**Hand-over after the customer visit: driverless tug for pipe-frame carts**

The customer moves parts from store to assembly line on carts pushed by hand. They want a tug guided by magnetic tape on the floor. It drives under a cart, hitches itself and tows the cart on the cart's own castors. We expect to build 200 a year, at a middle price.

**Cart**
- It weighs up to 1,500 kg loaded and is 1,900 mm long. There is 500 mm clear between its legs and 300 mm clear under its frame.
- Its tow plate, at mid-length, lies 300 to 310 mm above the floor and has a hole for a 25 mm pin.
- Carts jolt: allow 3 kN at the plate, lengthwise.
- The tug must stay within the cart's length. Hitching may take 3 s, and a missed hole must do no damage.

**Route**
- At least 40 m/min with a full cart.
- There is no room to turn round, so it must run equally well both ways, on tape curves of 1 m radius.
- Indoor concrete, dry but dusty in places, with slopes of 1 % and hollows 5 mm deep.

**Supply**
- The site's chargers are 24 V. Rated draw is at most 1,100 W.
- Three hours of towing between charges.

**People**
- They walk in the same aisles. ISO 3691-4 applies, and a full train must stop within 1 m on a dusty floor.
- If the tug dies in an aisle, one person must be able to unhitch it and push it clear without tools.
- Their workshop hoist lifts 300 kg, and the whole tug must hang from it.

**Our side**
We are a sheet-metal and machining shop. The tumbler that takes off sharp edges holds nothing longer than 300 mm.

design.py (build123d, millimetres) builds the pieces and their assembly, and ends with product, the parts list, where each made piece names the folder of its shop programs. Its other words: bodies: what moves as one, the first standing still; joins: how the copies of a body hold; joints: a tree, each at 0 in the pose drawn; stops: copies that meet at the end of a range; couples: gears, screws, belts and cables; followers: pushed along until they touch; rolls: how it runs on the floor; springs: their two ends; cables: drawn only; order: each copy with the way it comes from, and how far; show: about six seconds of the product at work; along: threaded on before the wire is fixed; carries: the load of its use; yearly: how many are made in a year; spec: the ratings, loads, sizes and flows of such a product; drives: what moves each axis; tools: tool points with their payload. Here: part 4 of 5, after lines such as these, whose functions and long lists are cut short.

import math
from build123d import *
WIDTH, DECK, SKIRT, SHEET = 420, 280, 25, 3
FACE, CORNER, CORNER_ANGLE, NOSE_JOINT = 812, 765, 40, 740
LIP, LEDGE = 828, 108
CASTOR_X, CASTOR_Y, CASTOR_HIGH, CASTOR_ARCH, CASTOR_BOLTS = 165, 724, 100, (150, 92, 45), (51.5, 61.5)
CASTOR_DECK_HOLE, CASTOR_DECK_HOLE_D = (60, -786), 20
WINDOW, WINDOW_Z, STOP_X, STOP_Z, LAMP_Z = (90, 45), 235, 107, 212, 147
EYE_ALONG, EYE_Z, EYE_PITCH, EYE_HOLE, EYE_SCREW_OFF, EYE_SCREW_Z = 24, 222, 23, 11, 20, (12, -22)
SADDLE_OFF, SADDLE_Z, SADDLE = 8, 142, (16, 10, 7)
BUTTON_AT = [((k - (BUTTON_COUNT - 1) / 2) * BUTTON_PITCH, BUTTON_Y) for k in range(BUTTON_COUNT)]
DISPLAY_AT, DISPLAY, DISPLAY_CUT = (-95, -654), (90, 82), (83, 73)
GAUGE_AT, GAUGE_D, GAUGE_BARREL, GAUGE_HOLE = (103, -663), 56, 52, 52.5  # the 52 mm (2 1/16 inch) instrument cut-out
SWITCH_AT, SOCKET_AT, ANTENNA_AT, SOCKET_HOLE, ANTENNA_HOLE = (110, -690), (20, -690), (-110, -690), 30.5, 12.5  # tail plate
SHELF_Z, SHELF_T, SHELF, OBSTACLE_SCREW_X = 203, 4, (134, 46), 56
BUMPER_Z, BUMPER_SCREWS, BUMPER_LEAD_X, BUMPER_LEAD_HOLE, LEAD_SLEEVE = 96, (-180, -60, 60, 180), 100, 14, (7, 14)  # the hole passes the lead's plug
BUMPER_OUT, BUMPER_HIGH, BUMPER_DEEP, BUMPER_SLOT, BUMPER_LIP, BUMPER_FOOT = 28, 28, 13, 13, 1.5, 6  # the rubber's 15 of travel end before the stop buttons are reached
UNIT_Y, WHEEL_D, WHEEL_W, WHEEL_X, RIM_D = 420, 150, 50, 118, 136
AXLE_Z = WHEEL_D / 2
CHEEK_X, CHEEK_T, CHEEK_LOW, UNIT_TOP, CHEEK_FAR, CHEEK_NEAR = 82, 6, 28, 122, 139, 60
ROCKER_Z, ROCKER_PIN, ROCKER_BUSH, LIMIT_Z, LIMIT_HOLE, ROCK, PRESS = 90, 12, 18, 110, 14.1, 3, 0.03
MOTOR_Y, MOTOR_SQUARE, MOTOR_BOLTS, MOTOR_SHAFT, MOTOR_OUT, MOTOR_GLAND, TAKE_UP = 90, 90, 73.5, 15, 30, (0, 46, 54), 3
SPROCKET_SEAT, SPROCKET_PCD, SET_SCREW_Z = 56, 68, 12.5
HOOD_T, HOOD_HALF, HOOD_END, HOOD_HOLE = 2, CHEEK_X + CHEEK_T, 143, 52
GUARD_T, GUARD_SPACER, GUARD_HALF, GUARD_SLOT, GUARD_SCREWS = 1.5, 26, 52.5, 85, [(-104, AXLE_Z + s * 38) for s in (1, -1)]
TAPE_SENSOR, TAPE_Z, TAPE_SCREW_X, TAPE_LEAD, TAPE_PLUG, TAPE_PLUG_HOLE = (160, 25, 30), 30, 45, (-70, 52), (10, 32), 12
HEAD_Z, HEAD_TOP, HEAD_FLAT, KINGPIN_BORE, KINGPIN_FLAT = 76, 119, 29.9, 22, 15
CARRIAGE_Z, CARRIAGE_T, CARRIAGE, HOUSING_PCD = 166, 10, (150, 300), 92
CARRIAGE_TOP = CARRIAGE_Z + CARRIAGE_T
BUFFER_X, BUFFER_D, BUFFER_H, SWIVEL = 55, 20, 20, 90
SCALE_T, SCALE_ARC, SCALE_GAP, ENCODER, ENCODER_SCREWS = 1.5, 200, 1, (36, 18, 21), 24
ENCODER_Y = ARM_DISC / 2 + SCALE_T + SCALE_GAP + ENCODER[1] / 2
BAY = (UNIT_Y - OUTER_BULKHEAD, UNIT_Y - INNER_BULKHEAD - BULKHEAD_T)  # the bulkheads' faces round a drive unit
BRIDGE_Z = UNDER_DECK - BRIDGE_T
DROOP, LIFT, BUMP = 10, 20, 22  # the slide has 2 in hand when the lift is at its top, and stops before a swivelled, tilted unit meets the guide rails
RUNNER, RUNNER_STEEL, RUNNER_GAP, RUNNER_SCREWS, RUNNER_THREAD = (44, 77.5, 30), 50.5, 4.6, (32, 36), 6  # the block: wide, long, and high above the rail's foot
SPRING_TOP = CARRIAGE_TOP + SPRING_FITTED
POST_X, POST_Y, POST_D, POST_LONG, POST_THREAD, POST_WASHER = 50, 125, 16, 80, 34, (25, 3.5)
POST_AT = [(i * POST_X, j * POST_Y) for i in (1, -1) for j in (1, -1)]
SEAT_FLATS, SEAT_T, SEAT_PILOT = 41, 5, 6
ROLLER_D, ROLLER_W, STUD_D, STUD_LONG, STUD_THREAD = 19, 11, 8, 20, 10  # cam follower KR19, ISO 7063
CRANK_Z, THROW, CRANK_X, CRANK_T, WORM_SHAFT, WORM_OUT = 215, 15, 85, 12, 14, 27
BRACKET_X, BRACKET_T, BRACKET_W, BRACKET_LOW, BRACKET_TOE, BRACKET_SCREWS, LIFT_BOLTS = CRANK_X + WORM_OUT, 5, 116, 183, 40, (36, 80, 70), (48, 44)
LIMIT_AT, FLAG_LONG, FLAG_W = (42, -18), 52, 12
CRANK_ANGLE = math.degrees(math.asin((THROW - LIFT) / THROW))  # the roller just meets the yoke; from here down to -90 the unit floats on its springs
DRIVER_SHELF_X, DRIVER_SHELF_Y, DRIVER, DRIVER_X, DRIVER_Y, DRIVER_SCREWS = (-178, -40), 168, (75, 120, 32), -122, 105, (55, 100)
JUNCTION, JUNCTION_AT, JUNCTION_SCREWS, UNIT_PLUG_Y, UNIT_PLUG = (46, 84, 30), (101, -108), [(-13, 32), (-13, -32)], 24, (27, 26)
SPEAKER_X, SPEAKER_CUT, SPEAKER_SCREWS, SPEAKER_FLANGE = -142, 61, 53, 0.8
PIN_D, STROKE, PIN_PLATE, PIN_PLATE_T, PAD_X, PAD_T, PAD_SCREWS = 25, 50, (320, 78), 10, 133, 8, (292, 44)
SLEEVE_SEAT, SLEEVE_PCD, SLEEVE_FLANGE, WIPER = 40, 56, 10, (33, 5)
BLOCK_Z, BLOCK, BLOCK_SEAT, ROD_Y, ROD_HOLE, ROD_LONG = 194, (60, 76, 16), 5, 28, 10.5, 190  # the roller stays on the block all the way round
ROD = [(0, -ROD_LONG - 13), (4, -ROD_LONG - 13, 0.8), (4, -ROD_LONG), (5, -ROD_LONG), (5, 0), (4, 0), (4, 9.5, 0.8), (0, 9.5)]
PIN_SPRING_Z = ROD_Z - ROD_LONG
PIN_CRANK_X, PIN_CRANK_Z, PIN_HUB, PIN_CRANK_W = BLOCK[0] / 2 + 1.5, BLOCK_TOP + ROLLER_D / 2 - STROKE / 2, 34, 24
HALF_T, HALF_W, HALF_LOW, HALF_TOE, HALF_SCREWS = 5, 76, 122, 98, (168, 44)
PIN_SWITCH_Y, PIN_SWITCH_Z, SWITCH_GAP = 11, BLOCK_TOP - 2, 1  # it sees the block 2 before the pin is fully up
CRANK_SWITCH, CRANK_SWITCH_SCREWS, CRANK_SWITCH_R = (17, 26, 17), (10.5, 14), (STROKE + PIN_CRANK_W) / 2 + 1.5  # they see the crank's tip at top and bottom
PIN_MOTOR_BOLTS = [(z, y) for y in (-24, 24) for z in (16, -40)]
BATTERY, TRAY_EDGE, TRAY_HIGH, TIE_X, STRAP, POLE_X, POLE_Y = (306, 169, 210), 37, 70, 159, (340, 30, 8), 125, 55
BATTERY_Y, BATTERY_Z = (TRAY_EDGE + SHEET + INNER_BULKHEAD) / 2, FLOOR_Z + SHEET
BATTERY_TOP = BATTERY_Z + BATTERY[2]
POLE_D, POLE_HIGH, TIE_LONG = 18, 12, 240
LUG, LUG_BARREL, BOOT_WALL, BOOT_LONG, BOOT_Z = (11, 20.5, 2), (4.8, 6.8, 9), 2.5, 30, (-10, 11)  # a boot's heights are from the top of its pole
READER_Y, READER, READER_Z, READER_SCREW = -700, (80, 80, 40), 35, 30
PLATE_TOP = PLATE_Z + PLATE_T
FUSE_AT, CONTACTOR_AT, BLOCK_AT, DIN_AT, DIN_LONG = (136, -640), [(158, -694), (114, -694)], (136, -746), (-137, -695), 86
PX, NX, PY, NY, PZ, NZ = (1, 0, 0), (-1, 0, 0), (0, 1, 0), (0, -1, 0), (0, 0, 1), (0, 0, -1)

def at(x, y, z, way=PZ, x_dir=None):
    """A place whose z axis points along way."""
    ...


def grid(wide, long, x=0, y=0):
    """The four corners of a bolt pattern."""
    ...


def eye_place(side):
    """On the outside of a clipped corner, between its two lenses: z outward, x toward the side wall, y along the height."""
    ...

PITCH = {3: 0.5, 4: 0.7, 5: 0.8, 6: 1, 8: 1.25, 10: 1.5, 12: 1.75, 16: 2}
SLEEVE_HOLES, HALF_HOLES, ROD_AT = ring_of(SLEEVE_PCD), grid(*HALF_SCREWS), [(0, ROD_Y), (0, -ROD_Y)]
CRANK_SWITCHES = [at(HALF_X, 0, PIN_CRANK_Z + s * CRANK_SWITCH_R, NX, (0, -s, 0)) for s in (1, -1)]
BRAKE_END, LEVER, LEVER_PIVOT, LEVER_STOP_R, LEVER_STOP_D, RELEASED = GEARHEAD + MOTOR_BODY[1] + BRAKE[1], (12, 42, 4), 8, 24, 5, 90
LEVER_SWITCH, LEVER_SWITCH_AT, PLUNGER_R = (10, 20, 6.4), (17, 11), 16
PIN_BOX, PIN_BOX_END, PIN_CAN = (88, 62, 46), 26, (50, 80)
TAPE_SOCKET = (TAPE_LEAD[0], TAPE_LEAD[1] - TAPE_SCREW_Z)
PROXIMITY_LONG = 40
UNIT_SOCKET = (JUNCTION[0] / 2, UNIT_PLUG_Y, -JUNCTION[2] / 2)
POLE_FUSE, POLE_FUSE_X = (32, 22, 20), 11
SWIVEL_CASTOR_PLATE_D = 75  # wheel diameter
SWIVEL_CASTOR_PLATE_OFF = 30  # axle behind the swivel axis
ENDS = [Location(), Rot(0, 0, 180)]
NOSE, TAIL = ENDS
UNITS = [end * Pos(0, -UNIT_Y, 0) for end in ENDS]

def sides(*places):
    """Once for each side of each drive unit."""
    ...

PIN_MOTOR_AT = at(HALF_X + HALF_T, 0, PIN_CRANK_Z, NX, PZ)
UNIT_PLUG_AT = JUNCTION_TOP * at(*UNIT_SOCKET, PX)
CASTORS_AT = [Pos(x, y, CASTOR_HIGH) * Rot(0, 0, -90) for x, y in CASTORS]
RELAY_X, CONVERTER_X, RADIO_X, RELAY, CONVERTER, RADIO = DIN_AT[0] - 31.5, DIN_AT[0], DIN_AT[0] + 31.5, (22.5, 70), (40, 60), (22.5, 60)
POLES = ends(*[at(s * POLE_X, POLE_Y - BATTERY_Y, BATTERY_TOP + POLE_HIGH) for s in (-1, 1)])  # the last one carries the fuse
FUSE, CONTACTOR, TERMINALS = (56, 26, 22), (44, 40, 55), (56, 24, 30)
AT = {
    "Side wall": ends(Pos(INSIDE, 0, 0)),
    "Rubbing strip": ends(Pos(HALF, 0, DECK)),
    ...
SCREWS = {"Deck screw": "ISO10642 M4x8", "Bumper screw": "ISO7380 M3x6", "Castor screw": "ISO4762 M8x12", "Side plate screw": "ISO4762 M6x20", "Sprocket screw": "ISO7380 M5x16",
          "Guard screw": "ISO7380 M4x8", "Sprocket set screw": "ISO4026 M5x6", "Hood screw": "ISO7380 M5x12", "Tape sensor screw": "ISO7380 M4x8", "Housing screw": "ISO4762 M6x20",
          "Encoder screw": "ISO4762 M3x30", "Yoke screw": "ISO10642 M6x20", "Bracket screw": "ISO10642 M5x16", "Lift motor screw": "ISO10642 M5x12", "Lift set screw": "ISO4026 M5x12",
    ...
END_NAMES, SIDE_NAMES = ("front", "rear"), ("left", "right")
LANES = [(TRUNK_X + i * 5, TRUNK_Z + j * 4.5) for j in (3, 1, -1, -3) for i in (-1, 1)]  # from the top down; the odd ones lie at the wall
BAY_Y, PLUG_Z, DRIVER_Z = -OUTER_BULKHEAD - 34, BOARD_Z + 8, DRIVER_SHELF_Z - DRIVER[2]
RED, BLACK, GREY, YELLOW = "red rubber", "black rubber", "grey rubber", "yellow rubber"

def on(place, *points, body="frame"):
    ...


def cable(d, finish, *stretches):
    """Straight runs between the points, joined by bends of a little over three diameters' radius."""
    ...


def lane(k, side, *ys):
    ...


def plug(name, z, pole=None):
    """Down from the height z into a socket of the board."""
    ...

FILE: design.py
def to_board(end, k, side, y, name, further=0, *via):
    """Along lane k from y, through the outer bulkhead, and by way of the points into a socket."""
    return on(end, *lane(k, side, y, BAY_Y - further), *via, *plug(name, via[-1][2] if via else LANES[k][1]))


def hop(place, a, b, z):
    """From one terminal to another, across at the height z."""
    return on(place, a, (*a[:2], z), (*b[:2], z), b)


def to_drivers(unit, s, k):
    """Out of lane k and up into the driver that lies toward s."""
    y, z = s * (120 - 5 * k), 212 - k
    return on(unit, *lane(k, -1, s * 165, y + s * 45), (-LANES[k][0], y + s * 15, z), (-146, y, z), (-146, y, DRIVER_Z))


def end_cables(end, unit, name):
    runs, box_x, box_z, driver_x = [], JUNCTION_AT[0] - JUNCTION[0] / 2, BRIDGE_Z - JUNCTION[2], DRIVER_X + DRIVER[0] / 2
    module, kingpin, carriage, switch_x = f"{name} unit", f"{name} kingpin", f"{name} carriage", CRANK_X + CRANK_T + SWITCH_GAP + PROXIMITY_LONG
    lever_x, lever_y, lever_z = CHEEK_X - BRAKE_END - LEVER_SWITCH[2] / 2, LEVER_SWITCH_AT[0] - MOTOR_Y, AXLE_Z + LEVER_SWITCH_AT[1] - LEVER_SWITCH[1] / 2
    for s, side, apex, x, turn, y in ((1, NOSE, 223, 52, -12, -92), (-1, TAIL, 230, 61, 4, -82)):
        runs.append(cable(8, BLACK, on(unit, (0, -s * MOTOR_GLAND[1], MOTOR_GLAND[2]), (-4, -s * 4.6, MOTOR_GLAND[2]), body=module), on(unit, (-4, -s * 4.6, HEAD_TOP), body=kingpin),
                          on(unit, (-4, -s * 4.6, 235), body=carriage), on(unit, (-116, -s * 72, 207), (DRIVER_X, -s * 140, 205), (DRIVER_X, -s * 140, DRIVER_Z))))
        runs.append(cable(4.5, GREY, on(unit * side, (TAPE_LEAD[0], TAPE_PLUG[1] - HOOD_END, TAPE_LEAD[1]), (TAPE_LEAD[0], -64, TAPE_LEAD[1]), body=module), on(unit, (5.5, -s * 3.2, TAPE_LEAD[1] - 2), body=module),
                          on(unit, (5.5, -s * 3.2, HEAD_TOP), body=kingpin), on(unit, (5.5, -s * 3.2, apex), (x, turn, apex), body=carriage), on(unit, (x, y, 244), (box_x, y, 244))))
        runs.append(cable(2.5, YELLOW, on(unit * side, (lever_x, lever_y, lever_z), (lever_x, lever_y, 61), (lever_x, -49, 61), (-24, -49, 58), (-8, -49, MOTOR_GLAND[2]), body=module)))
    runs += [
        cable(3, GREY, on(unit, (ENCODER[0] / 2, ENCODER_Y, 188), (30, ENCODER_Y, 188), (30, ENCODER_Y, 215), body=carriage), on(unit, (66, 20, 250), (66, -30, 252), (46, -55, 253), (46, -74, 253), (box_x, -74, 253))),
        cable(3, BLACK, on(unit, (SPEAKER_X, -29, BRIDGE_Z - 20.5), (SPEAKER_X, -36, 224), (-80, -36, 224), (-80, -70, 251), (-80, -153, 251), (30, -153, 251), (68, -153, 224), (86, -140, 224), (86, -140, box_z))),
        cable(6, GREY, on(unit, (driver_x, -159, 242), (45, -159, 242), (80, -159, 214), (110, -138, 214), (110, -138, box_z))),
        *[cable(d, finish, on(unit, *[(x, s * (DRIVER_Y - DRIVER[1] / 2), z) for s in (-1, 1)])) for d, finish, x, z in ((6, GREY, -94, 240), (5, RED, -92, 254), (5, BLACK, -100, 254))],
        cable(3, GREY, on(unit, (switch_x, -LIMIT_AT[0], CRANK_Z - LIMIT_AT[1]), (152, -LIMIT_AT[0], CRANK_Z - LIMIT_AT[1]), (152, -62, 220), (114, -76, 220), (114, -76, box_z))),
        cable(3, GREY, on(unit, (switch_x, LIMIT_AT[0], CRANK_Z + LIMIT_AT[1]), (164, LIMIT_AT[0], CRANK_Z + LIMIT_AT[1]), (164, -50, 200), (104, -88, 212), (104, -88, box_z))),
        cable(8, GREY, on(unit * UNIT_PLUG_AT, *[(-UNIT_PLUG[1] - more, 0, UNIT_PLUG[0]) for more in (0, 16)]), to_board(end, 0, 1, -UNIT_Y - 172, "unit")),
        cable(5, BLACK, on(unit, (139, 132, 238), (139, 160, 238), (165, 160, LANES[4][1])), to_board(end, 4, 1, -UNIT_Y + 125, "lift motor")),
        cable(6, YELLOW, on(end, (plug("obstacle", 0)[0][0], SHEET - FACE + SHELF[1] - 2, 218), *plug("obstacle", 218))),
        *[cable(5, YELLOW, on(end, (s * STOP_X + 5, 39 - FACE, STOP_Z - 17), (s * STOP_X + 5, 39 - FACE, 172), *plug(f"{side} stop", 172))) for s, side in zip((1, -1), SIDE_NAMES)],
        *[cable(3.5, GREY, on(end * eye_place(s), (SADDLE_OFF, -s * 26.5, -12), (SADDLE_OFF, -s * 102, -12)), on(end, (s * 140, -780, 120), (s * 125, -770, 160), *plug(f"{side} corner", 160))) for s, side in zip((1, -1), SIDE_NAMES)],
        cable(3, BLACK, on(end, (0, 36 - FACE, LAMP_Z), (0, 48 - FACE, LAMP_Z), (0, 50 - FACE, 176), *plug("lamp", 176))),
        cable(4, YELLOW, on(end, (BUMPER_LEAD_X, LEAD_SLEEVE[1] - LIP - BUMPER_FOOT, BUMPER_Z), (BUMPER_LEAD_X, -810, BUMPER_Z), (84, -796, 80), (CASTOR_DECK_HOLE[0] + 3, CASTOR_DECK_HOLE[1], 80),
                            (CASTOR_DECK_HOLE[0] + 3, CASTOR_DECK_HOLE[1], 154), *plug("bumper", 154))),
    ]
    return runs


UNDER_PIN_FRAME = [(x, y, HALF_LOW - 14) for x, y in ((45, -24), (20, 0), (-165, 0))]  # the lower crank switch's lead passes between the pin's springs, clear of the batteries
POLE_AT, LUG_END, LUG_Z = BATTERY_Y - POLE_Y, BATTERY_Y - POLE_Y - LUG[1], BATTERY_TOP + POLE_HIGH + LUG_BARREL[1] / 2
FUSE_IN, FUSE_OUT = [(FUSE_AT[0] + s * FUSE[0] / 4, FUSE_AT[1], PLATE_TOP + FUSE[2] + 6) for s in (1, -1)]
MINUS, PLUS = [(BLOCK_AT[0] + s * TERMINALS[0] / 4, BLOCK_AT[1], PLATE_TOP + TERMINALS[2] + 6) for s in (1, -1)]
K1_IN, K1_OUT, K2_OUT, K2_IN = [(x, y + s * CONTACTOR[0] / 4, PLATE_TOP + CONTACTOR[2] + 6) for x, y in CONTACTOR_AT for s in (-1, 1)]
SWITCH_IN, SWITCH_OUT, SWITCH_CHARGE = [(SWITCH_AT[0] + x, SWITCH_AT[1] + y, DECK - 48) for x, y in ((-10, 18), (6, -15), (-18, 12))]
TERMINAL_TOP, CONVERTER_TOP, RELAY_TOP = PLATE_TOP + TERMINALS[2], PLATE_TOP + CONVERTER[1], PLATE_TOP + RELAY[1]


def rise(x, y, start, z, origin=(0, 0)):
    """Straight up from a terminal."""
    return [(origin[0] + x, origin[1] + y, height) for height in (start, z)]


def from_block(x, y, z):
    return rise(x, y, TERMINAL_TOP, z, BLOCK_AT)


def from_relay(x, y, z):
    return rise(x, y, RELAY_TOP, z, (RELAY_X, DIN_AT[1]))


def from_converter(x, y, z):
    return rise(x, y, CONVERTER_TOP, z, DIN_AT)


LOOPS = {"battery": [(162, -662, 250), (145, -626, 258), (-100, -626, 258), (-100, -668, 250), (20, -660, 234), (60, -664, 211)],
         "switch": [(76, -712, 211), (40, -718, 256), (-90, -716, 258), (-90, -757, 258), (158, -757, 258)],
         "charge": [(-30, -709, 231), (-110, -704, 240), (-110, -745, 242)],
         "pilot": [(-20, -672, 232), (-20, -655, 266), (70, -662, 268), (70, -640, 268), (-140, -640, 268)],
         "antenna": [(-70, -682, 200), (60, -690, 188), (60, -665, 188), (-60, -672, 192)],
         "display": [(-60, -672, 234), (60, -690, 234), (150, -695, 230), (150, -700, 190)],
         "gauge": [(60, -675, 222), (-110, -683, 222), (-110, -683, 170)],
         "buttons": [(-30, -715, 200), (165, -712, 204), (165, -745, 184), (60, -715, 186), (-33, -704, 175)]}  # the service loops under the end plates
CABLES = [
    *[run for end, unit, name in zip(ENDS, UNITS, END_NAMES) for run in end_cables(end, unit, name)],
    # battery and switchgear
    cable(6, RED, on(NOSE, (POLE_X, -LUG_END, LUG_Z), (POLE_X, LUG_END, LUG_Z))),
    cable(6, RED, on(POLES[-1], (37, 0, -POLE_FUSE[2] / 2)), on(TAIL, (POLE_X + 38, -POLE_AT, LANES[1][1]), *lane(1, 1, -100, BAY_Y - 18), *LOOPS["battery"], (*SWITCH_IN[:2], 211), SWITCH_IN)),
    cable(6, BLACK, on(TAIL, (POLE_X, LUG_END, LUG_Z), (POLE_X, 22, LUG_Z), (165, -2, 228), (LANES[3][0], -25, 222), *lane(3, 1, -55, -735), (*MINUS[:2], LANES[3][1]), MINUS)),
    cable(6, RED, on(TAIL, SWITCH_OUT, (*SWITCH_OUT[:2], 211), *LOOPS["switch"], (*K1_IN[:2], 235), K1_IN)),
    cable(6, RED, hop(TAIL, K1_OUT, K2_IN, 204)),
    cable(6, RED, hop(TAIL, K2_OUT, PLUS, 204)),
    cable(6, RED, hop(TAIL, (SOCKET_AT[0] + 4, SOCKET_AT[1] + 7, DECK - 36), SWITCH_CHARGE, 200)),
    cable(6, BLACK, on(TAIL, *rise(4, -7, DECK - 36, 222, SOCKET_AT), *LOOPS["charge"], *from_block(23, -8, 232)[::-1])),
    cable(5, RED, on(TAIL, *from_block(-4, 8, 190), (160, -728, LANES[2][1]), *lane(2, 1, -710)), to_drivers(UNITS[0], 1, 2)),
    cable(5, BLACK, on(TAIL, *from_block(4, 8, LANES[6][1]), *lane(6, 1, -722)), to_drivers(UNITS[0], 1, 6)),
    cable(5, RED, on(TAIL, *from_block(-4, -8, 186), (80, -756, 190), (-100, -748, 190), *lane(2, -1, -748)), to_drivers(UNITS[1], -1, 2)),
    cable(5, BLACK, on(TAIL, *from_block(4, -8, 193), (80, -756, 197), *lane(6, -1, -756)), to_drivers(UNITS[1], -1, 6)),
    cable(5, BLACK, on(TAIL, *from_block(-22, 8, 180), *plug("motor supply", 180))),
    cable(5, BLACK, on(TAIL, *from_block(22, 8, 178), (LANES[7][0], -735, 182), *lane(7, 1, -690)), to_board(NOSE, 7, -1, 0, "motor supply", 11, (-40, -655, LANES[7][1]))),
    # control rail and battery sense
    cable(3, RED, on(TAIL, (K1_IN[0] + 4, K1_IN[1], K1_IN[2] - 2), (174, K1_IN[1], 182), (174, -668, 182), (*FUSE_IN[:2], 172), FUSE_IN)),
    cable(3, RED, on(TAIL, FUSE_OUT, (*FUSE_OUT[:2], 163), (80, -662, 170), (-60, -668, 170), *from_converter(12, 18, 204)[::-1])),
    cable(3, BLACK, on(TAIL, (FUSE_OUT[0], FUSE_OUT[1] - 3, FUSE_OUT[2]), (FUSE_OUT[0], FUSE_OUT[1] - 3, 161), (86, -664, 160), (86, -690, 160), *plug("battery", 160))),
    cable(3, BLACK, on(TAIL, *from_block(-22, -8, 182), (-90, -735, 182), *from_converter(12, -18, 202)[::-1])),
    cable(3, BLACK, on(TAIL, *from_converter(-12, -8, 204), *from_relay(-7, 4, 204)[::-1])),
    cable(5, BLACK, on(TAIL, *from_converter(0, 18, 212), *plug("supply", 212))),
    cable(5, BLACK, on(TAIL, *from_converter(-12, 18, LANES[5][1]), *lane(5, -1, -655)), to_board(NOSE, 5, 1, 0, "supply", 18, (-40, -662, LANES[5][1]))),
    cable(6, GREY, on(TAIL, *plug("link", 205)[::-1], (0, -662, 205), (-50, -660, 230), (-150, -655, 228), *lane(1, -1, BAY_Y - 6)), to_board(NOSE, 1, 1, 0, "link", 12, (90, -656, LANES[1][1]), (60, -656, 212))),
    # stop circuit
    cable(8, YELLOW, on(TAIL, *from_relay(0, -18, 222), *plug("safety", 222))),
    cable(8, YELLOW, on(TAIL, *from_relay(0, -8, 232), (-LANES[3][0], -668, 220), *lane(3, -1, -645)), to_board(NOSE, 3, 1, 0, "safety", 40, (-20, -690, 200))),
    *[cable(4, YELLOW, on(TAIL, *from_relay(7, y, z), (x - 14, k_y, z), (x - 14, k_y, PLATE_TOP + CONTACTOR[2]))) for (x, k_y), y, z in zip(CONTACTOR_AT, (2, 9), (226, 220))],
    cable(3, YELLOW, on(TAIL, *rise(-8, 0, DECK - 36, 232, SOCKET_AT), *LOOPS["pilot"], *from_relay(6, 16, 238)[::-1])),
    cable(4, GREY, on(TAIL, (RADIO_X, DIN_AT[1] - 5, CONVERTER_TOP), (RADIO_X, DIN_AT[1] - 5, 196), *plug("display", 196))),
    cable(3, BLACK, on(TAIL, (*ANTENNA_AT, DECK - 14), (*ANTENNA_AT, 250), *LOOPS["antenna"], (RADIO_X, DIN_AT[1] + 14, 222), (RADIO_X, DIN_AT[1] + 14, CONVERTER_TOP))),
    # tow pin, controls and tag reader
    cable(4, BLACK, on(PIN_MOTOR_AT, (-130, 0, -1 - PIN_CAN[0]), (-130, 0, -100)), on(NOSE, (165, 0, LANES[2][1])), to_board(NOSE, 2, 1, -30, "pin motor")),
    cable(3, GREY, on(NOSE, (-BLOCK[0] / 2 - SWITCH_GAP - PROXIMITY_LONG, -PIN_SWITCH_Y, PIN_SWITCH_Z), (-120, -PIN_SWITCH_Y, PIN_SWITCH_Z), (-165, -25, LANES[1][1])), to_board(NOSE, 1, -1, -45, "pin up", 8)),
    *[cable(3, GREY, on(CRANK_SWITCHES[j], *[((1 - 2 * j) * x, 22, 8) for x in (CRANK_SWITCH[0] / 2, 24)]), on(NOSE, *via), to_board(NOSE, k, -1, -70, name, further))
      for j, via, k, name, further in ((0, [(30, -41, 250), (-80, -41, 250), (-100, -36, 250), (-150, -36, 250), (-165, -50, 226)], 0, "crank up", 0), (1, [*UNDER_PIN_FRAME, (-165, -40, 204)], 5, "crank down", 34))],
    cable(5, GREY, on(NOSE, (*DISPLAY_AT, DECK - 26), (*DISPLAY_AT, 234), *LOOPS["display"], *plug("display", 185))),
    cable(3, BLACK, on(NOSE, (*GAUGE_AT, DECK - 38), (*GAUGE_AT, 230), *LOOPS["gauge"], *plug("gauge", 170))),
    *[cable(2.5, GREY, hop(NOSE, (a - 8, y + 14, DECK - 52), (b - 12, y + 14, DECK - 52), 216)) for (a, y), (b, _) in zip(BUTTON_AT, BUTTON_AT[1:])],  # a loom along the buttons gathers their eight cores
    cable(5, GREY, on(NOSE, *rise(-10, -14, DECK - 52, 206, BUTTON_AT[2]), *LOOPS["buttons"], *plug("buttons", 175))),
    cable(4, GREY, on(NOSE, (20, READER_Y - READER[1] / 2, 60), (20, CASTOR_DECK_HOLE[1] + 10, 60), (CASTOR_DECK_HOLE[0] - 3, CASTOR_DECK_HOLE[1], 60), (CASTOR_DECK_HOLE[0] - 3, CASTOR_DECK_HOLE[1], 168), *plug("reader", 168))),
]


# ================================================================ pieces
def made(material, finish, **more):
    return {"material": material, "finish": finish, **more}


def sold(name, material, finish, grams, *threads, **more):
    return {"bought": name, "material": material, "finish": finish, "grams": grams, **({"threads": list(threads)} if threads else {}), **more}


def thread(male, d, pitch, start, end, x=0, y=0):
    return {"male": male, "d": d, "pitch": pitch, "from": [x, y, start], "to": [x, y, end]}


STEEL, WHITE, DARK = "mild steel S235", "white paint", "black paint"
CASTOR, STOP = "swivel castor, top plate 77 x 67, 75 x 25 polyurethane, 75 kg", "emergency stop button 22 mm, low 40 mm head, 28 high, twist release, 2 NC"
BUTTON, SPEAKER = "industrial push button 22 mm, momentary, flush, 1 NO", "full-range loudspeaker 66 x 66 x 33, 8 ohm, 5 W"
GEARMOTOR = "brushless planetary gear motor 24 V 200 W, 90 mm flange, 15:1, 200 rpm, 8 N m, with Hall sensors and power-off brake with latching release lever and lever switch"
GUIDE, MAIN_FUSE = "profile rail and carriage 20, standard, 111 long, 17.8 kN, 200 N m", "battery terminal fuse 80 A 58 V, slow, with holder and cover"
LIFT_MOTOR, PIN_MOTOR = "worm gear motor 24 V 50 W, 8 rpm, 25 N m, self-locking, shaft 14 mm for 1800 N radial", "worm gear motor 24 V 40 W, 15 rpm, 10 N m, self-locking, shaft 14 mm"
FOLLOWER, TAPER, BUFFER = "cam follower KR19, 19 x 11, 32 long, M8 stud", "taper roller bearing 32007, 35 x 62 x 18", "bonded rubber bush 8 x 20 x 20 on a steel sleeve"
PROXIMITY, HMI, LAMP = "inductive proximity switch M8 x 1, reach 2 mm, 24 V, NPN", "touch display 3.5 inch, 24 V 3 W, RS-485", "LED dome lamp 48 mm, green, 24 V 2 W"
GAUGE, ISOLATOR, CHARGE, ANTENNA = "battery gauge 52 mm, 24 V", "battery main switch 100 A with shrouded terminals", "charging socket 2-pole with pilot contact, 40 A, with cap", "puck antenna 2.4 GHz"
MADE = {
    **{name: made(STEEL, WHITE) for name in ("Side wall", "Rail", "Bulkhead", "Castor deck", "Lip", "Nose", "Sensor shelf", "Battery tray", "Bridge seat", "Cable tray", "Pin pad", "Deck cover", "Control plate", "Tail plate")},
    **{name: made(STEEL, DARK) for name in ("Side plate", "Cross plate")},
    **{name: made(STEEL, "zinc steel") for name in ("Axle collar", "Bridge", "Carriage", "Guide post", "Spring cup", "Lift bracket", "Pin frame half", "Pin crank", "Electrical plate")},
    **{name: made("steel C45", "zinc steel") for name in ("Stop arm", "Lift crank")},
    "Yoke": made("wear steel 450 HB", "blackened steel"),
    "Chain guard": made("stainless steel 304", DARK),
    **{name: made(STEEL, "blackened steel") for name in ("Inner spacer", "Outer spacer")},
    **{name: made("alloy steel 42CrMo4", "blackened steel") for name in ("Axle", "Kingpin")},
    **{name: made("spring steel", "blackened steel") for name in ("Suspension spring", "Pin spring")},
    "Pin plate": made(STEEL, WHITE),
    "Pin sleeve": made("phosphor bronze", "bronze", threads=[thread(False, 8, 1.25, -SLEEVE_FLANGE, 0, x, y) for x, y in ROD_AT]),
    "Spring rod": made("steel C45", "blackened steel", threads=[thread(True, 8, 1.25, 2, ROD[-1][1]), thread(True, 8, 1.25, -ROD_LONG - 2, -ROD_LONG - 13)]),
    "Rubbing strip": made("stainless steel 304", "grey brushed steel"),
    "Bumper rail": made("aluminium 6063-T6", DARK),
    "Hood half": made("aluminium 5052-H32", DARK),
    "Driver shelf": made("aluminium 5052-H32", "aluminium"),
    "Wheel hub": made("aluminium 6061-T6", DARK),
    "Tyre": made("TPU", "black rubber"),  # polyurethane, 92 Shore A
    "Bearing housing": made("steel C45", "blackened steel"),
    "Pin block": made("steel C45", "blackened steel"),
    "Guide upright": made("aluminium 6061-T6", "aluminium"),
    "Spring post": made(STEEL, "zinc steel", threads=[thread(True, POST_D, PITCH[POST_D], 0, -POST_THREAD)]),
    "Spring seat": made(STEEL, "zinc steel", threads=[thread(False, POST_D, PITCH[POST_D], SEAT_T, -SEAT_PILOT)]),
    "Rocker pin": made("alloy steel 42CrMo4", "ground steel"),
    "Battery strap": made("phenolic laminate", "brown plastic"),
    "Tow pin": made("alloy steel 42CrMo4", "ground steel"),
    "Control board": made("FR4", "green"),
}

BOUGHT = {
    **{name: {"bought": size, "finish": "zinc steel"} for name, size in SCREWS.items()},
    **{name: {"bought": size, "finish": "steel"} for name, size in {
        "Limit pin": "ISO2338 12x28", "Axle washer": "ISO7089 M12", "Axle nut": "ISO7040 M12", "Wheel bearing inner ring": "BEARING 6204", "Wheel bearing outer ring": "BEARING 6204",
        "Motor bolt": "ISO4017 M6x16", "Motor washer": "ISO7089 M6", "Lift switch nut": "ISO4035 M8x1", "Pin switch nut": "ISO4035 M8x1", "Rod washer": "ISO7089 M8", "Rod nut": "ISO7040 M8",
        "Lift follower nut": "ISO4032 M8", "Pin follower nut": "ISO4032 M8", "Clinch nut": "CLINCH M6", "Tie rod": f"ROD M6x{TIE_LONG}", "Tie washer": "ISO7089 M6", "Tie nut": "ISO7040 M6",
        "Spring seat nut": "ISO4035 M16", "Upright washer": "ISO7089 M8"}.items()},
    "Safety edge": sold("safety edge 28 x 22 x 420 with clip-in foot and lead sleeve, two closed channels, 24 V", "rubber EPDM", "black rubber", 160),
    "Bulkhead grommet": sold("oval rubber grommet for a 28 x 48 hole, 5 mm panel", "rubber", "black rubber", 6, flexible=True),
    "Deck grommet": sold("rubber grommet for a 20 mm hole, 20 x 15, 8 mm panel", "rubber", "black rubber", 4, flexible=True),
    "Castor plate": sold(CASTOR, "zinc steel", "zinc steel", 153),
    "Castor fork": sold(CASTOR, "zinc steel", "zinc steel", 194),
    "Castor wheel": sold(CASTOR, "rubber", "dark grey plastic", 87),
    "Rocker bush": sold("flanged sintered bush 12 x 18 x 12, flange 24 x 3", "sintered bronze", "bronze", 15),
    "Hub circlip": sold("bore circlip DIN 472 47 x 1.75, groove 49.5 x 1.85", "spring steel", "blackened spring steel", 6.5),
    "Guide rail": sold(GUIDE, "bearing steel 100Cr6", "ground steel", 245),
    "Guide block": sold(GUIDE, "bearing steel 100Cr6", "ground steel", 300, *[thread(False, 5, 0.8, RUNNER[2], RUNNER[2] - RUNNER_THREAD, x, y) for x, y in grid(*RUNNER_SCREWS)]),
    "Post washer": sold("countersunk shaft end washer 25 x 3.5 for M5", "steel", "blackened steel", 12),
    "Wheel sprocket": sold("plate sprocket 06B-1, 30 teeth, finished bore 56, four holes on PCD 68", "steel C45", "blackened steel", 150),
    "Motor sprocket": sold("sprocket 06B-1, 15 teeth, bore 15, keyway 5", "steel C45", "blackened steel", 168, {"male": False, "d": 5, "pitch": 0.8, "from": [17, 0, SET_SCREW_Z], "to": [9.8, 0, SET_SCREW_Z]}),
    "Chain": sold("roller chain 06B-1, simplex, 42 pitches", "steel", "blackened steel", 165),
    "Gearmotor": sold(GEARMOTOR, "aluminium", DARK, 3400, *[thread(False, 6, 1, 0, -14, x, y) for x, y in grid(MOTOR_BOLTS, MOTOR_BOLTS)]),
    "Gearmotor shaft": sold(GEARMOTOR, "steel", "steel", 95),
    "Brake lever": sold(GEARMOTOR, "steel", DARK, 30),
    "Lever switch": sold(GEARMOTOR, "PBT", "black plastic", 4),
    "Motor key": sold("parallel key DIN6885 A 5 x 5 x 20, steel C45", "steel C45", "bright steel", 3.7),
    **{f"{name} key": sold("parallel key 5 x 5 x 12, square ends (DIN 6885 B)", "steel C45", "bright steel", 2.3) for name in ("Lift", "Pin")},
    "Tape sensor plug": sold("moulded M8 plug, 4-pole, keyed, on a torsion-rated lead", "TPU", "black plastic", 6, thread(False, 8, 1, 3, 10)),
    "Tape sensor": sold("magnetic tape sensor 160 mm, 16 points, 24 V 1 W, RS-485, M8 socket", "aluminium", "dark blue paint", 220,
                        thread(True, 8, 1, -1, -10, *TAPE_SOCKET), *[thread(False, 4, 0.7, 0, 9, s * TAPE_SCREW_X) for s in (1, -1)]),
    "Kingpin bearing cup": sold(TAPER, "bearing steel 100Cr6", "ground steel", 75),
    "Kingpin bearing cone": sold(TAPER, "bearing steel 100Cr6", "ground steel", 150),
    "Kingpin seal": sold("rotary shaft seal 45 x 62 x 8, type A, nbr", "rubber", "black rubber", 25),
    "Kingpin nut": sold("bearing lock nut KM7, M35 x 1.5, self-locking", "steel", "steel", 53, thread(False, 35, 1.5, 0, 8)),
    "Guard spacer": sold("steel spacer bolt M4, 26 high", "steel", "zinc steel", 8, thread(True, 4, 0.7, 0, -5), thread(False, 4, 0.7, GUARD_SPACER, GUARD_SPACER - 10)),
    "Buffer sleeve": sold(BUFFER, "zinc steel", "zinc steel", 16),
    "Buffer rubber": sold(BUFFER, "rubber", "black rubber", 4),
    "Swivel encoder": sold("absolute magnetic scale encoder 36 x 18 x 21, 0.1 mm, 24 V 1 W, RS-485", "aluminium", "dark blue paint", 35),
    "Swivel scale": sold("self-adhesive absolute-coded magnetic tape, 8 x 1.5, 135 long", "rubber", "black rubber", 5),
    "Crank switch": sold("block inductive proximity switch 17 x 17 x 26, reach 5 mm, 24 V, NPN", "PBT", "orange plastic", 20),
    "Junction box": sold("sensor junction box 46 x 84 x 30, seven ports, with 16-pole M23 socket", "PBT", "grey plastic", 160,
                         {"male": True, "d": 23, "pitch": 1, "from": UNIT_SOCKET, "to": [UNIT_SOCKET[0] + 10, *UNIT_SOCKET[1:]]}, *[thread(False, 4, 0.7, 0, -8, x, y) for x, y in JUNCTION_SCREWS]),
    "Unit plug": sold("angled M23 plug, 16-pole, keyed", "zinc", "nickel", 80, thread(False, 23, 1, 1, 10)),
    "Cable saddle": sold("cable tie mount 16 x 10 with M3 insert", "PA6", "black plastic", 1.5, thread(False, 3, 0.5, 0, 6)),
    "Lift motor": sold(LIFT_MOTOR, "aluminium", "grey paint", 1500, *[thread(False, 5, 0.8, 0, -10, x, y) for x, y in grid(*LIFT_BOLTS)]),
    "Lift motor shaft": sold(LIFT_MOTOR, "steel", "steel", 78),
    **{f"{name} follower stud": sold(FOLLOWER, "bearing steel 100Cr6", "steel", 16, thread(True, 8, 1.25, STUD_THREAD - STUD_LONG, -STUD_LONG)) for name in ("Lift", "Pin")},
    **{f"{name} follower roller": sold(FOLLOWER, "bearing steel 100Cr6", "ground steel", 17) for name in ("Lift", "Pin")},
    **{f"{name} switch": sold(PROXIMITY, "brass", "nickel", 15, thread(True, 8, 1, 0, PROXIMITY_LONG - 5)) for name in ("Lift", "Pin")},
    "Motor driver": sold("brushless motor driver 24 V 25 A, CAN, with inrush limiter, two-channel safe torque off and separately fed brake output", "aluminium", DARK, 320, *[thread(False, 4, 0.7, 0, 8, x, y) for x, y in grid(*DRIVER_SCREWS)]),
    "Speaker frame": sold(SPEAKER, "zinc steel", "zinc steel", 88),
    "Speaker magnet": sold(SPEAKER, "hard ferrite", "black ferrite", 47),
    "Speaker cone": sold(SPEAKER, "paper", "black paper", 2.2, flexible=True),
    "Speaker terminals": sold(SPEAKER, "tinned brass on fibre board", "tin", 0.5),
    "Pin wiper": sold("rod wiper 25 x 33 x 5, nbr", "rubber", "black rubber", 2.5),
    "Pin motor": sold(PIN_MOTOR, "aluminium", "grey paint", 1250, *[thread(False, 5, 0.8, 0, -9, x, y) for x, y in PIN_MOTOR_BOLTS]),
    "Pin motor shaft": sold(PIN_MOTOR, "steel", "steel", 78),
    "Obstacle sensor": sold("self-monitoring safety scanner, eight field sets on three complementary input pairs, protective fields to 2 m, warning fields to 3 m, two OSSD outputs, 24 V 3 W", "PC", "#10281c plastic", 300),
    **{f"{side} corner sensor": sold(f"photoelectric corner sensor, {side.lower()} hand, 24 V, NPN", "PBT", "black plastic", 35, *[thread(False, 3, 0.5, 0, -8, EYE_SCREW_OFF, s * z) for z in EYE_SCREW_Z]) for side, s in (("Left", 1), ("Right", -1))},
    "Lamp": sold(LAMP, "PC", "#19e060 plastic", 40, thread(True, 22, 1.5, -1, -36)),
    "Lamp nut": sold("plastic lock nut M22 x 1.5", "PA6", "black plastic", 3, thread(False, 22, 1.5, 0, 6)),
    "Stop button body": sold(STOP, "PA6", "chrome", 14, thread(True, 22, 1.5, -13, -0.5)),
    "Stop button head": sold(STOP, "PA6", "red plastic", 14),
    "Stop button nut": sold(STOP, "PA6", "grey plastic", 4, thread(False, 22, 1.5, -8, -2)),
    "Stop button contacts": sold(STOP, "PA6", "grey plastic", 28),
    "Button barrel": sold(BUTTON, "PA6", "chrome", 12, thread(True, 22, 1.5, -1, -14)),
    "Button nut": sold(BUTTON, "PA6", "grey plastic", 3, thread(False, 22, 1.5, -2, -7)),
    "Button contacts": sold(BUTTON, "PA6", "grey plastic", 19),
    **{f"{colour} button cap": sold(BUTTON, "PC", f"{finish} plastic", 2.5) for colour, finish in (("Green", "green"), ("Red", "red"), ("Yellow", "yellow"), ("Blue", "#1c2c5c"))},
    "Display": sold(HMI, "ABS", "#3c4048 plastic", 170),
    "Display screen": sold(HMI, "glass", "#4a545c plastic", 12),
    "Display clamp": sold(HMI, "PA6", "black plastic", 12),
    "Battery gauge": sold(GAUGE, "ABS", "black plastic", 70, thread(True, GAUGE_BARREL, 1.5, -1, -38)),
    "Gauge nut": sold(GAUGE, "ABS", "black plastic", 8, thread(False, GAUGE_BARREL, 1.5, 0, 8)),
    "Main switch": sold(ISOLATOR, "PA6", "red plastic", 25, thread(True, 22, 1.5, -1, -18)),
    "Main switch nut": sold(ISOLATOR, "PA6", "black plastic", 3, thread(False, 22, 1.5, 0, 6)),
    "Main switch contacts": sold(ISOLATOR, "PA6", "black plastic", 160, thread(False, 22, 1.5, 0, 6)),
    "Charge socket": sold(CHARGE, "PA6", "black plastic", 60, thread(True, 30, 1.5, -1, -36)),
    "Charge socket nut": sold(CHARGE, "PA6", "black plastic", 5, thread(False, 30, 1.5, 0, 6)),
    "Antenna": sold(ANTENNA, "ABS", "black plastic", 30, thread(True, 12, 1, -1, -14)),
    "Antenna nut": sold(ANTENNA, "brass", "nickel", 4, thread(False, 12, 1, 0, 4)),
    "Battery": sold("sealed lead-acid battery 12 V 100 Ah, 306 x 169 x 210, with two handles", "ABS", "dark grey plastic", 27500,
                    *[thread(False, 6, 1, BATTERY[2] + POLE_HIGH, BATTERY[2] + POLE_HIGH - 10, s * POLE_X, POLE_Y) for s in (1, -1)]),
    "Tie rod sleeve": sold("rubber hose 6 x 12, 210 long", "rubber EPDM", "black rubber", 21),
    "Battery pad": sold("self-adhesive foam strip 280 x 25 x 3, drawn squeezed to 2", "foam EPDM", "black rubber", 3),
    "Tag reader": sold("RFID tag reader 80 x 80 x 40, 24 V 2 W, RS-485", "PBT", "black plastic", 260),
    "Reader spacer": sold("aluminium spacer 5.3 x 12 x 25", "aluminium", "aluminium", 6),
    "Plate standoff": sold("brass spacer bolt M5, 10 high", "brass", "brass", 4.6, thread(True, 5, 0.8, 0, -8), thread(False, 5, 0.8, 10, 1.5)),
    "Board standoff": sold("brass spacer bolt M3, 10 high", "brass", "brass", 2.2, thread(True, 3, 0.5, 0, -6), thread(False, 3, 0.5, 10, 4)),
    "Main fuse": sold(MAIN_FUSE, "PA6", "red plastic", 60),
    "Main fuse cover": sold(MAIN_FUSE, "PA6", "red plastic", 8),
    "Pole lug": sold("bare ring terminal 10 mm2, M6", "copper, tinned", "tin", 3.6),
    "Pole boot": sold("clip-on battery terminal cover for an 18 mm pole and a 10 mm2 lug", "rubber EPDM", "black rubber", 7),
    "Control fuse": sold("blade fuse 7.5 A 32 V in covered holder", "PA6", "black plastic", 40),
    "Contactor": sold("DC contactor 100 A, 24 V coil, with mirror contact", "PA6", "black plastic", 260),
    "Distribution block": sold("two-pole distribution block 100 A with fuses 2 x 50 A and 2 x 5 A", "PA6", "grey plastic", 110),
    "DIN rail": sold("DIN rail 35 x 7.5 x 86", "zinc steel", "zinc steel", 30),
    "Safety relay": sold("configurable safety relay 24 V, four two-channel inputs, two pulse-tested loops, monitored or timed reset, contactor feedback, four safe outputs of 2 A, clips on DIN rail", "PA6", "yellow plastic", 170),
    "Converter": sold("DC/DC converter 24 V to 24 V 100 W, clips on DIN rail", "PA6", "grey plastic", 280),
    "Radio": sold("radio module 2.4 GHz, 24 V 2 W, RS-485, clips on DIN rail", "PA6", "blue plastic", 110),
}


# ================================================================ bodies and joints
def of(names, share=0, shares=1):
    """The copies of the named pieces in one of so many equal shares: 2 for the ends, 4 for the wheels."""
    return [f"{name}-{k + 1}" for name in names.split(", ") for size in [len(AT[name]) // shares] for k in range(share * size, (share + 1) * size)]


def one(name, share=0, shares=1):
    return of(name, share, shares)[0]


def point(place, *p):
    return [round(v, 3) for v in (place * Pos(*p)).position]


def way(place, *v):
    return [round(b - a, 4) for a, b in zip(place.position, (place * Pos(*v)).position)]


def hinge(name, on_body, moves, place, **more):
    return {"name": name, "type": "hinge", "on": on_body, "moves": moves, "at": point(place, 0, 0, 0), "axis": way(place, *PZ), **more}


WHEELS = [f"{END_NAMES[k]} {SIDE_NAMES[(k + j) % 2]}" for k in (0, 1) for j in (0, 1)]
CASTOR_NAMES = [f"{end} {side} castor" for end in END_NAMES for side in SIDE_NAMES]
BODIES = {"frame": ["Side wall-1"], "pin": of("Tow pin, Pin block, Pin screw"), "pin crank": of("Pin motor shaft, Pin key, Pin crank, Pin set screw, Pin follower stud, Pin follower roller, Pin follower nut")}
JOINTS = [hinge("pin crank", "frame", "pin crank", at(PIN_CRANK_X, 0, PIN_CRANK_Z, NX)),
          {"name": "pin", "type": "slide", "on": "frame", "moves": "pin", "at": [0, 0, DECK], "axis": PZ, "range": [-STROKE, 0]}]
FOLLOWERS = [{"joint": "pin", "between": ["Pin block-1", "Pin follower roller-1"], "toward": 1}]
DRIVES = [{"joint": "pin crank", "by": of("Pin motor, Pin motor shaft"), "rated": 10, "peak": 16, "speed": 90, "brake": True}]
SPRINGS = [{"copy": copy, "from": ["frame", [x, y, PIN_SPRING_Z]], "to": ["pin", [x, y, BLOCK_Z]]} for copy, (x, y) in zip(of("Pin spring"), ROD_AT)]
STOPS, COUPLES = [], []
LOWERED, LIFTED = (round(end - CRANK_ANGLE, 2) for end in (-90, 90))
for k, (name, unit) in enumerate(zip(END_NAMES, UNITS)):
    BODIES[f"{name} carriage"] = of("Carriage, Bearing housing, Housing screw, Kingpin bearing cup, Kingpin seal, Buffer sleeve, Buffer rubber, Buffer screw, Swivel encoder, Encoder screw, "
                                    "Guide block, Guide block screw, Guide upright, Upright washer, Upright screw, Spring cup, Yoke, Yoke screw", k, 2)
    BODIES[f"{name} lift crank"] = of("Lift motor shaft, Lift key, Lift crank, Lift set screw, Lift follower stud, Lift follower roller, Lift follower nut", k, 2)
    BODIES[f"{name} kingpin"] = of("Kingpin, Kingpin bearing cone, Stop arm, Arm set screw, Swivel scale, Kingpin nut, Rocker pin, Limit pin", k, 2)
    BODIES[f"{name} unit"] = of("Cross plate, Side plate, Side plate screw, Rocker bush, Axle, Axle washer, Axle collar, Axle nut, Wheel bearing inner ring, Inner spacer, Gearmotor, Lever switch, Motor washer, Motor bolt, Chain, "
                                "Guard spacer, Chain guard, Guard screw, Hood half, Hood screw, Tape sensor, Tape sensor plug, Tape sensor screw", k, 2)
    JOINTS += [hinge(f"{name} lift", "frame", f"{name} lift crank", unit * at(CRANK_X, 0, CRANK_Z, PX), range=[LOWERED, LIFTED]),
               {"name": f"{name} suspension", "type": "slide", "on": "frame", "moves": f"{name} carriage", "at": point(unit, 0, 0, CARRIAGE_TOP), "axis": PZ, "range": [-DROOP, BUMP]},
               hinge(f"{name} swivel", f"{name} carriage", f"{name} kingpin", unit * Pos(0, 0, CARRIAGE_Z), range=[-SWIVEL, SWIVEL]),
               hinge(f"{name} rocker", f"{name} kingpin", f"{name} unit", unit * at(0, 0, ROCKER_Z, PY), range=[-ROCK, ROCK], after={f"{name} lift": LIFTED})]  # rocks whenever the floor is uneven
    # In service the floor holds the unit and the roller stands 10 clear of the yoke
    FOLLOWERS.append({"joint": f"{name} suspension", "between": [one("Yoke", k, 2), one("Lift follower roller", k, 2)], "toward": -1})
    DRIVES.append({"joint": f"{name} lift", "by": of("Lift motor, Lift motor shaft", k, 2), "rated": 25, "peak": 40, "speed": 48, "brake": True})
    SPRINGS += [{"copy": copy, "from": ["frame", point(unit, x, y, SPRING_TOP)], "to": [f"{name} carriage", point(unit, x, y, CARRIAGE_TOP)]} for copy, (x, y) in zip(of("Suspension spring", k, 2), POST_AT)]
    STOPS += [{"joint": f"{name} suspension", "at": end, "between": [one(piece, k, 2) for piece in pair]} for end, *pair in ((-DROOP, "Spring cup", "Post washer"), (BUMP, "Guide upright", "Bridge"))]
    STOPS += [{"joint": f"{name} swivel", "at": s * SWIVEL, "between": [one("Stop arm", k, 2), buffer]} for s, buffer in zip((1, -1), of("Buffer rubber", k, 2))]
    STOPS += [{"joint": f"{name} rocker", "at": s * ROCK, "between": [one("Cross plate", k, 2), one("Limit pin", k, 2)]} for s in (1, -1)]
for k, name in enumerate(WHEELS):
    unit = f"{END_NAMES[k // 2]} unit"
    BODIES[f"{name} wheel"] = of("Wheel hub, Tyre, Wheel bearing outer ring, Outer spacer, Hub circlip, Wheel sprocket, Sprocket screw", k, 4)
    BODIES[f"{name} motor"] = of("Gearmotor shaft, Motor key, Motor sprocket, Sprocket set screw", k, 4)
    JOINTS += [hinge(f"{name} wheel", unit, f"{name} wheel", at(*AT["Wheel hub"][k].position, PX)), hinge(f"{name} motor", unit, f"{name} motor", at(*AT["Motor sprocket"][k].position, PX))]
    BODIES[f"{name} brake lever"], lever = of("Brake lever", k, 4), of("Brake lever, Gearmotor", k, 4)
    JOINTS.append(hinge(f"{name} brake lever", unit, f"{name} brake lever", AT["Brake lever"][k], range=[0, RELEASED], holds_by=lever))  # the detent is inside the brake
    STOPS += [{"joint": f"{name} brake lever", "at": end, "between": lever} for end in (0, RELEASED)]
    COUPLES.append({"follows": f"{name} motor", "drive": f"{name} wheel", "between": of("Motor sprocket, Wheel sprocket", k, 4), "belt": one("Chain", k, 4)})
    DRIVES.append({"joint": f"{name} wheel", "by": of("Gearmotor, Gearmotor shaft", k, 4), "rated": 15, "peak": 30, "speed": 570, "brake": True})
for k, (name, place) in enumerate(zip(CASTOR_NAMES, CASTORS_AT)):
    BODIES[f"{name} fork"], BODIES[f"{name} wheel"] = of("Castor fork", k, 4), of("Castor wheel", k, 4)
    JOINTS += [hinge(f"{name} swivel", "frame", f"{name} fork", place),
               hinge(f"{name} wheel", f"{name} fork", f"{name} wheel", place * at(-SWIVEL_CASTOR_PLATE_OFF, 0, SWIVEL_CASTOR_PLATE_D / 2 - CASTOR_HIGH, PY))]


def pairs(first, second, kind):
    """Each copy of the first piece with the copy of the second that it belongs to."""
    many, few = of(first), of(second)
    return [[copy, few[k * len(few) // len(many)], kind] for k, copy in enumerate(many)]


JOINS = [
    # MIG fillet and butt welds, stitched along the thin walls; outside seams are ground flush
    *[[copy, wall, "weld"] for copy in of("Bulkhead, Castor deck, Battery tray, Lip, Nose") for wall in of("Side wall")],
    *pairs("Rail", "Side wall", "weld"), *pairs("Pin pad", "Rail", "weld"), *pairs("Cable tray", "Side wall", "weld"), *pairs("Sensor shelf", "Nose", "weld"),
    *[[seat, bulkhead, "weld"] for k in (0, 1) for seat, bulkhead in zip(of("Bridge seat", k, 2), of("Bulkhead", k, 2)[::-1])],
    *[[copy, rail, "weld"] for copy in of("Bulkhead") for rail in of("Rail")],
    *[[copy, bulkhead, "weld"] for k in (0, 1) for copy, bulkhead in zip(of("Battery tray, Castor deck", k, 2), of("Bulkhead", k, 2))],
    *pairs("Lip", "Castor deck", "weld"), *pairs("Nose", "Castor deck", "weld"),
    *pairs("Rubbing strip", "Side wall", "glue"),  # acrylic tape over the whole face
    *[[pad, wall, "glue"] for k in (0, 1) for pad, wall in zip(of("Battery pad", k, 2), (one("Battery tray", k, 2), one("Bulkhead", k, 2)))],
    *pairs("Safety edge", "Bumper rail", "snap"), *pairs("Swivel scale", "Stop arm", "glue"),
    *pairs("Tyre", "Wheel hub", "overmould"),  # on a bare, blasted and primed rim
    *pairs("Wheel bearing outer ring", "Wheel hub", "press"), *pairs("Hub circlip", "Wheel hub", "snap"),
    *pairs("Rocker bush", "Cross plate", "press"), *pairs("Rocker pin", "Kingpin", "press"), *pairs("Limit pin", "Kingpin", "press"),
    *pairs("Kingpin bearing cup", "Bearing housing", "press"), *pairs("Kingpin seal", "Bearing housing", "press"), *pairs("Spring cup", "Carriage", "press"),
    *pairs("Pole boot", "Battery", "clamp"),
    *pairs("Clinch nut", "Battery tray", "press"), *pairs("Pin wiper", "Pin sleeve", "press"), *pairs("Bulkhead grommet", "Bulkhead", "snap"), *pairs("Deck grommet", "Castor deck", "snap"),
    *[[copy, "DIN rail-1", "snap"] for copy in of("Safety relay, Converter, Radio")],
]


# ================================================================ order of assembly
def put(names, side=None, travel=40, place=NOSE, **more):
    return {"put": [names] if isinstance(names, str) else names, **({"from": way(place, *side), "travel": travel} if side else {}), **more}


def along(names, travel=30):
    """Copies that come in along their own axes, those with the same axis in one step."""
    steps = {}
    for copy in names:
        name, number = copy.rsplit("-", 1)
        steps.setdefault(tuple(way(AT[name][int(number) - 1], *PZ)), []).append(copy)
    return [put(group, side, travel) for side, group in steps.items()]


def group(name, *steps):
    return {"group": name, "steps": list(steps)}


def side_groups(k):
    """Wheel, motor, side plate, hood, cross plate and guide of one side of a drive unit."""
    side, name, my = sides(NOSE)[k], WHEELS[k], lambda names: of(names, k, 4)
    inner, outer = my("Wheel bearing inner ring"), my("Wheel bearing outer ring")
    return [
        group(f"{name} wheel", put(my("Wheel hub")), put(my("Tyre"), PX, 60, side), put([inner[0], outer[0]], PX, 70, side), put(my("Outer spacer, Inner spacer"), PX, 60, side),
              put([inner[1], outer[1]], PX, 40, side), put(my("Hub circlip"), PX, 25, side), put(my("Wheel sprocket"), NX, 15, side), *along(my("Sprocket screw"))),
        group(f"{name} motor", put(my("Gearmotor, Gearmotor shaft, Brake lever, Lever switch")), *along(my("Motor key"), 10), put(my("Motor sprocket"), PX, 35, side), *along(my("Sprocket set screw"), 12)),
        group(f"{name} side plate", put(my("Side plate")), put(my("Axle"), PX, 35, side), *along(my("Axle washer")), *along(my("Axle nut")[:1]), *along(my("Guard spacer"))),
        group(f"{name} hood", put(my("Hood half")), put(my("Tape sensor"), NY, 30, side), *along(my("Tape sensor screw"), 12), *along(my("Tape sensor plug"), 12)),
        group(f"{name} cross plate", put(my("Cross plate")), *along(my("Rocker bush"), 15)),
        group(f"{name} guide", put(my("Guide post")), *along(my("Guide rail"), 10), *along(my("Guide rail screw")), put(my("Guide block"), NZ, 95),  # straight off its arbor
              put(my("Guide upright"), NY, 10, side), *along(my("Guide block screw"))),
    ]


def unit_steps(k):
    name, end, my, both = END_NAMES[k], ENDS[k], lambda names: of(names, k, 2), [(WHEELS[j], sides(NOSE)[j], j) for j in (2 * k, 2 * k + 1)]
    cups, cones = my("Kingpin bearing cup"), my("Kingpin bearing cone")
    posts = {f"{name} spring post {j + 1}": of("Spring post, Spring seat, Spring seat nut", 4 * k + j, 8) for j in range(4)}
    return [
        *side_groups(2 * k), *side_groups(2 * k + 1),
        group(f"{name} housing", put(my("Bearing housing")), *along(cups, 40), *along(cones[:1], 40), put(my("Kingpin seal"), NZ, 15)),
        *[group(title, put(post), put(seat, PZ, 30), put(nut, PZ, 20)) for title, (post, seat, nut) in posts.items()],
        group(f"{name} carriage", put(my("Carriage")), put(my("Spring cup"), NZ, 40), put(f"@{name} housing", NZ, 40), *along(my("Housing screw")),
              put(my("Buffer sleeve, Buffer rubber")[::2], PZ, 15), put(my("Buffer sleeve, Buffer rubber")[1::2], PZ, 15), *along(my("Buffer screw"), 40),
              put(my("Swivel encoder"), PZ), *along(my("Encoder screw"), 35), put(my("Yoke"), PX, 20, end), *along(my("Yoke screw"))),
        group(f"{name} drive unit", put(my("Kingpin")), *along(my("Rocker pin, Limit pin")),
              *[put(f"@{wheel} cross plate", PY, 25, side) for wheel, side, _ in both], *[put(f"@{wheel} side plate", PX, 40, side) for wheel, side, _ in both], *along(my("Side plate screw")),
              *[put(f"@{wheel} motor", NY, 110, side) for wheel, side, _ in both], *along(my("Motor washer")), *along(my("Motor bolt")), *[put(f"@{wheel} wheel", PX, 80, side) for wheel, side, _ in both],
              *along(my("Axle collar")), *along(my("Axle nut")[1::2]), put(my("Chain"), in_place="wound"),  # laid round the sprockets and closed with its connecting link
              *[put(of("Chain guard", j, 4), NY, 210, side) for _, side, j in both], *along(my("Guard screw")), *[put(f"@{wheel} hood", NY, 150, side) for wheel, side, _ in both], *along(my("Hood screw"))),
        group(f"{name} stop arm", put(my("Stop arm")), put(my("Swivel scale"), PZ, 10)),
        group(f"{name} crank", put(my("Lift crank")), put(my("Lift follower stud, Lift follower roller"), NX, 25, end), *along(my("Lift follower nut"))),
        group(f"{name} lift", put(my("Lift bracket")), put(my("Lift motor, Lift motor shaft"), PX, 35, end), *along(my("Lift motor screw")), *along(my("Lift key"), 6), put(f"@{name} crank", NX, 25, end),
              *along(my("Lift set screw")), *along(my("Lift switch")), *along(my("Lift switch nut"), 45)),
        group(f"{name} drivers", put(my("Driver shelf")), put(my("Motor driver"), NZ), *along(my("Driver screw")), put(my("Speaker frame, Speaker magnet, Speaker cone, Speaker terminals"), PZ, 45), *along(my("Speaker screw"))),
        # the module is built upside down on the bench, where a press holds the carriage against the springs; its wheel load is set on a scale, and it is wired and tried
        group(f"{name} module", put(my("Bridge")), *[put(f"@{title}", NZ, 10) for title in posts], *along(my("Post screw")),
              *[put(f"@{wheel} guide", NZ, 10) for wheel, _, _ in both], *along(my("Guide post screw")), put(f"@{name} drivers", NZ, 20), *along(my("Shelf screw")),
              put(my("Suspension spring"), NZ, 90), put(f"@{name} carriage", NZ, 90), *along(my("Post washer")), *along(my("Post washer screw"), 40),
              *along(my("Upright washer")), *along(my("Upright screw")), put(f"@{name} drive unit", NZ, 90),
              *[put(piece, path=[[0, 0, rise], way(end, -230, 0, 0)]) for piece, rise in ((cones[1], 38), (f"@{name} stop arm", 22), (my("Kingpin nut"), 16))], *along(my("Arm set screw"), 20),
              put(f"@{name} lift", PX, 70, end), *along(my("Bracket screw")), put(my("Junction box"), PX, 30, end), *along(my("Junction box screw"))),
        put(f"@{name} module", path=[[0, 0, 15], way(end, 0, sum(BAY) / 2, 0), [0, 0, 275]]), *along(my("Bridge screw")), put(my("Unit plug"), path=[way(end, 12, 0, 0), [0, 0, 50]]),
    ]


def end_steps(k):
    end, my = ENDS[k], lambda names: of(names, k, 2)
    stops = [of("Stop button body, Stop button head", j, 4) for j in (2 * k, 2 * k + 1)]
    gear = [put(of("Control fuse, Contactor, Distribution block, DIN rail"), PZ), *along(of("Switchgear screw")), *[put(copy, PZ, 20) for copy in of("Safety relay, Converter, Radio")]] if k else []
    return [
        put(my("Lamp"), NY, 45, end), put(my("Lamp nut"), PY, 90, end), *along(my("Cable saddle"), 10), *along(my("Saddle screw")), *along(my("Plate standoff")),
        group(f"{END_NAMES[k]} electrics", put(my("Electrical plate")), *along(my("Board standoff")), put(my("Control board"), PZ), *along(my("Board screw")), *gear),
        put(f"@{END_NAMES[k]} electrics", PZ, 180), *along(my("Plate screw")),
        *[put(my(f"{side} corner sensor"), path=[way(end * eye_place(s), 0, 0, -6), way(end, -s * 40, 20, 0), [0, 0, 100]]) for side, s in (("Left", 1), ("Right", -1))], *along(my("Corner sensor screw")),
        *[put(stop, NY, 30, end) for stop in stops], put(my("Stop button nut"), PY, 15, end), put(my("Stop button contacts"), path=[way(end, 0, 5, 0), [0, 0, 100]]),
        put(my("Obstacle sensor"), path=[way(end, 0, 5, 0), [0, 0, 90]]), *along(my("Obstacle sensor screw")),
        put(my("Bumper rail"), NY, 20, end), *along(my("Bumper screw")), put(my("Safety edge"), NY, 20, end),
    ]


ORDER = [
    # the clinch nuts are pressed into the loose, bare trays; their threads are plugged for the coating
    *[group(f"{name} battery tray", put(of("Battery tray", k, 2)), *along(of("Clinch nut", k, 2))) for k, name in enumerate(END_NAMES)],
    # the body is welded in a jig; seats, pads and rails are then drilled and tapped through one drill jig that spans the deck, and it is coated
    put("Side wall-1"), put(of("Bulkhead"), NX, 20), put(of("Castor deck"), NX, 20), *[put(f"@{name} battery tray", NX, 20) for name in END_NAMES],
    put("Side wall-2", NX, 20), put(of("Bridge seat"), PZ), put(of("Cable tray"), PZ, 100), put(of("Rail"), PZ, 60), put(of("Pin pad"), PZ),
    *[step for k, end in enumerate(ENDS) for step in (put(of("Lip", k, 2), NY, 20, end), put(of("Nose", k, 2), NY, 100, end), put(of("Sensor shelf", k, 2), PZ, 90))],
    *along(of("Bulkhead grommet, Deck grommet"), 15),
    *[put(of("Castor plate, Castor fork, Castor wheel", k, 4), NZ, 100) for k in range(4)],
    *[put(copy, path=[[0, 0, -22], [math.copysign(8, x - math.copysign(CASTOR_X, x)), 0, 0], [0, 0, -85]]) for copy, place in zip(of("Castor screw"), AT["Castor screw"]) for x in [place.position.X]],
    put(of("Reader spacer"), NZ, 80), put(of("Tag reader"), NZ, 60), *along(of("Reader screw"), 75),
    *unit_steps(0), *unit_steps(1),
    group("pin crank", put(of("Pin crank")), put(of("Pin follower stud, Pin follower roller"), NX, 25), *along(of("Pin follower nut"))),
    group("pin drive", put("Pin frame half-1"), put(of("Pin motor, Pin motor shaft"), PX, 35), *along(of("Pin motor screw")), *along(of("Pin key"), 6), put("@pin crank", NX, 25),
          *along(of("Pin set screw")), *along(of("Crank switch")), *along(of("Crank switch screw"))),
    group("pin switch", put("Pin frame half-2"), *along(of("Pin switch")), *along(of("Pin switch nut"))),
    group("pin slide", put(of("Pin block")), put(of("Tow pin"), PZ, 10), *along(of("Pin screw"))),
    group("pin unit", put(of("Pin plate")), put(of("Pin sleeve"), NZ, 20), *along(of("Sleeve screw")), put(of("Pin wiper"), PZ, 10), put(of("Spring rod"), NZ, 15),
          put("@pin drive", PX, 60), put("@pin switch", NX, 60), *along(of("Frame half screw")), put("@pin slide", NZ, 290), put(of("Pin spring"), NZ, 150), *along(of("Rod washer")), *along(of("Rod nut"))),
    put("@pin unit", PZ, 250), *along(of("Pin plate screw")),
    *end_steps(0), *end_steps(1),
    put(of("Tie rod"), PZ, 260), put(of("Tie rod sleeve"), PZ, 260), *along(of("Battery pad"), 10), put(of("Battery"), PZ, 260), put(of("Battery strap"), PZ, 50),
    *along(of("Tie washer")), *along(of("Tie nut")),
    # each pole is covered before the next one is bared
    *[put(copy, PZ, 40) for pole in zip(of("Pole lug, Main fuse"), of("Pole screw"), of("Pole boot, Main fuse cover")) for copy in pole],
    group("control panel", put(of("Control plate")), *[put([barrel, cap], PZ, 30) for barrel, cap in zip(of("Button barrel"), of("Green button cap, Red button cap, Yellow button cap, Blue button cap"))],
          put(of("Button nut"), NZ, 20), put(of("Button contacts"), NZ, 10), put(of("Display, Display screen"), PZ), put(of("Display clamp"), NZ), put(of("Battery gauge"), PZ, 45), *along(of("Gauge nut"), 45)),
    group("tail panel", put(of("Tail plate")), put(of("Main switch, Charge socket, Antenna"), PZ, 45), *along(of("Main switch nut, Charge socket nut, Antenna nut"), 45), put(of("Main switch contacts"), NZ, 10)),
    # both plates are wired as they lie face down behind their bays, then turned over on their leads' loops
    put("@control panel", PZ, 70), put("@tail panel", PZ, 70), put(of("Deck cover"), PZ, 60), *along(of("Deck screw")),
    put("Rubbing strip-1", PX, 10), put("Rubbing strip-2", NX, 10),
]
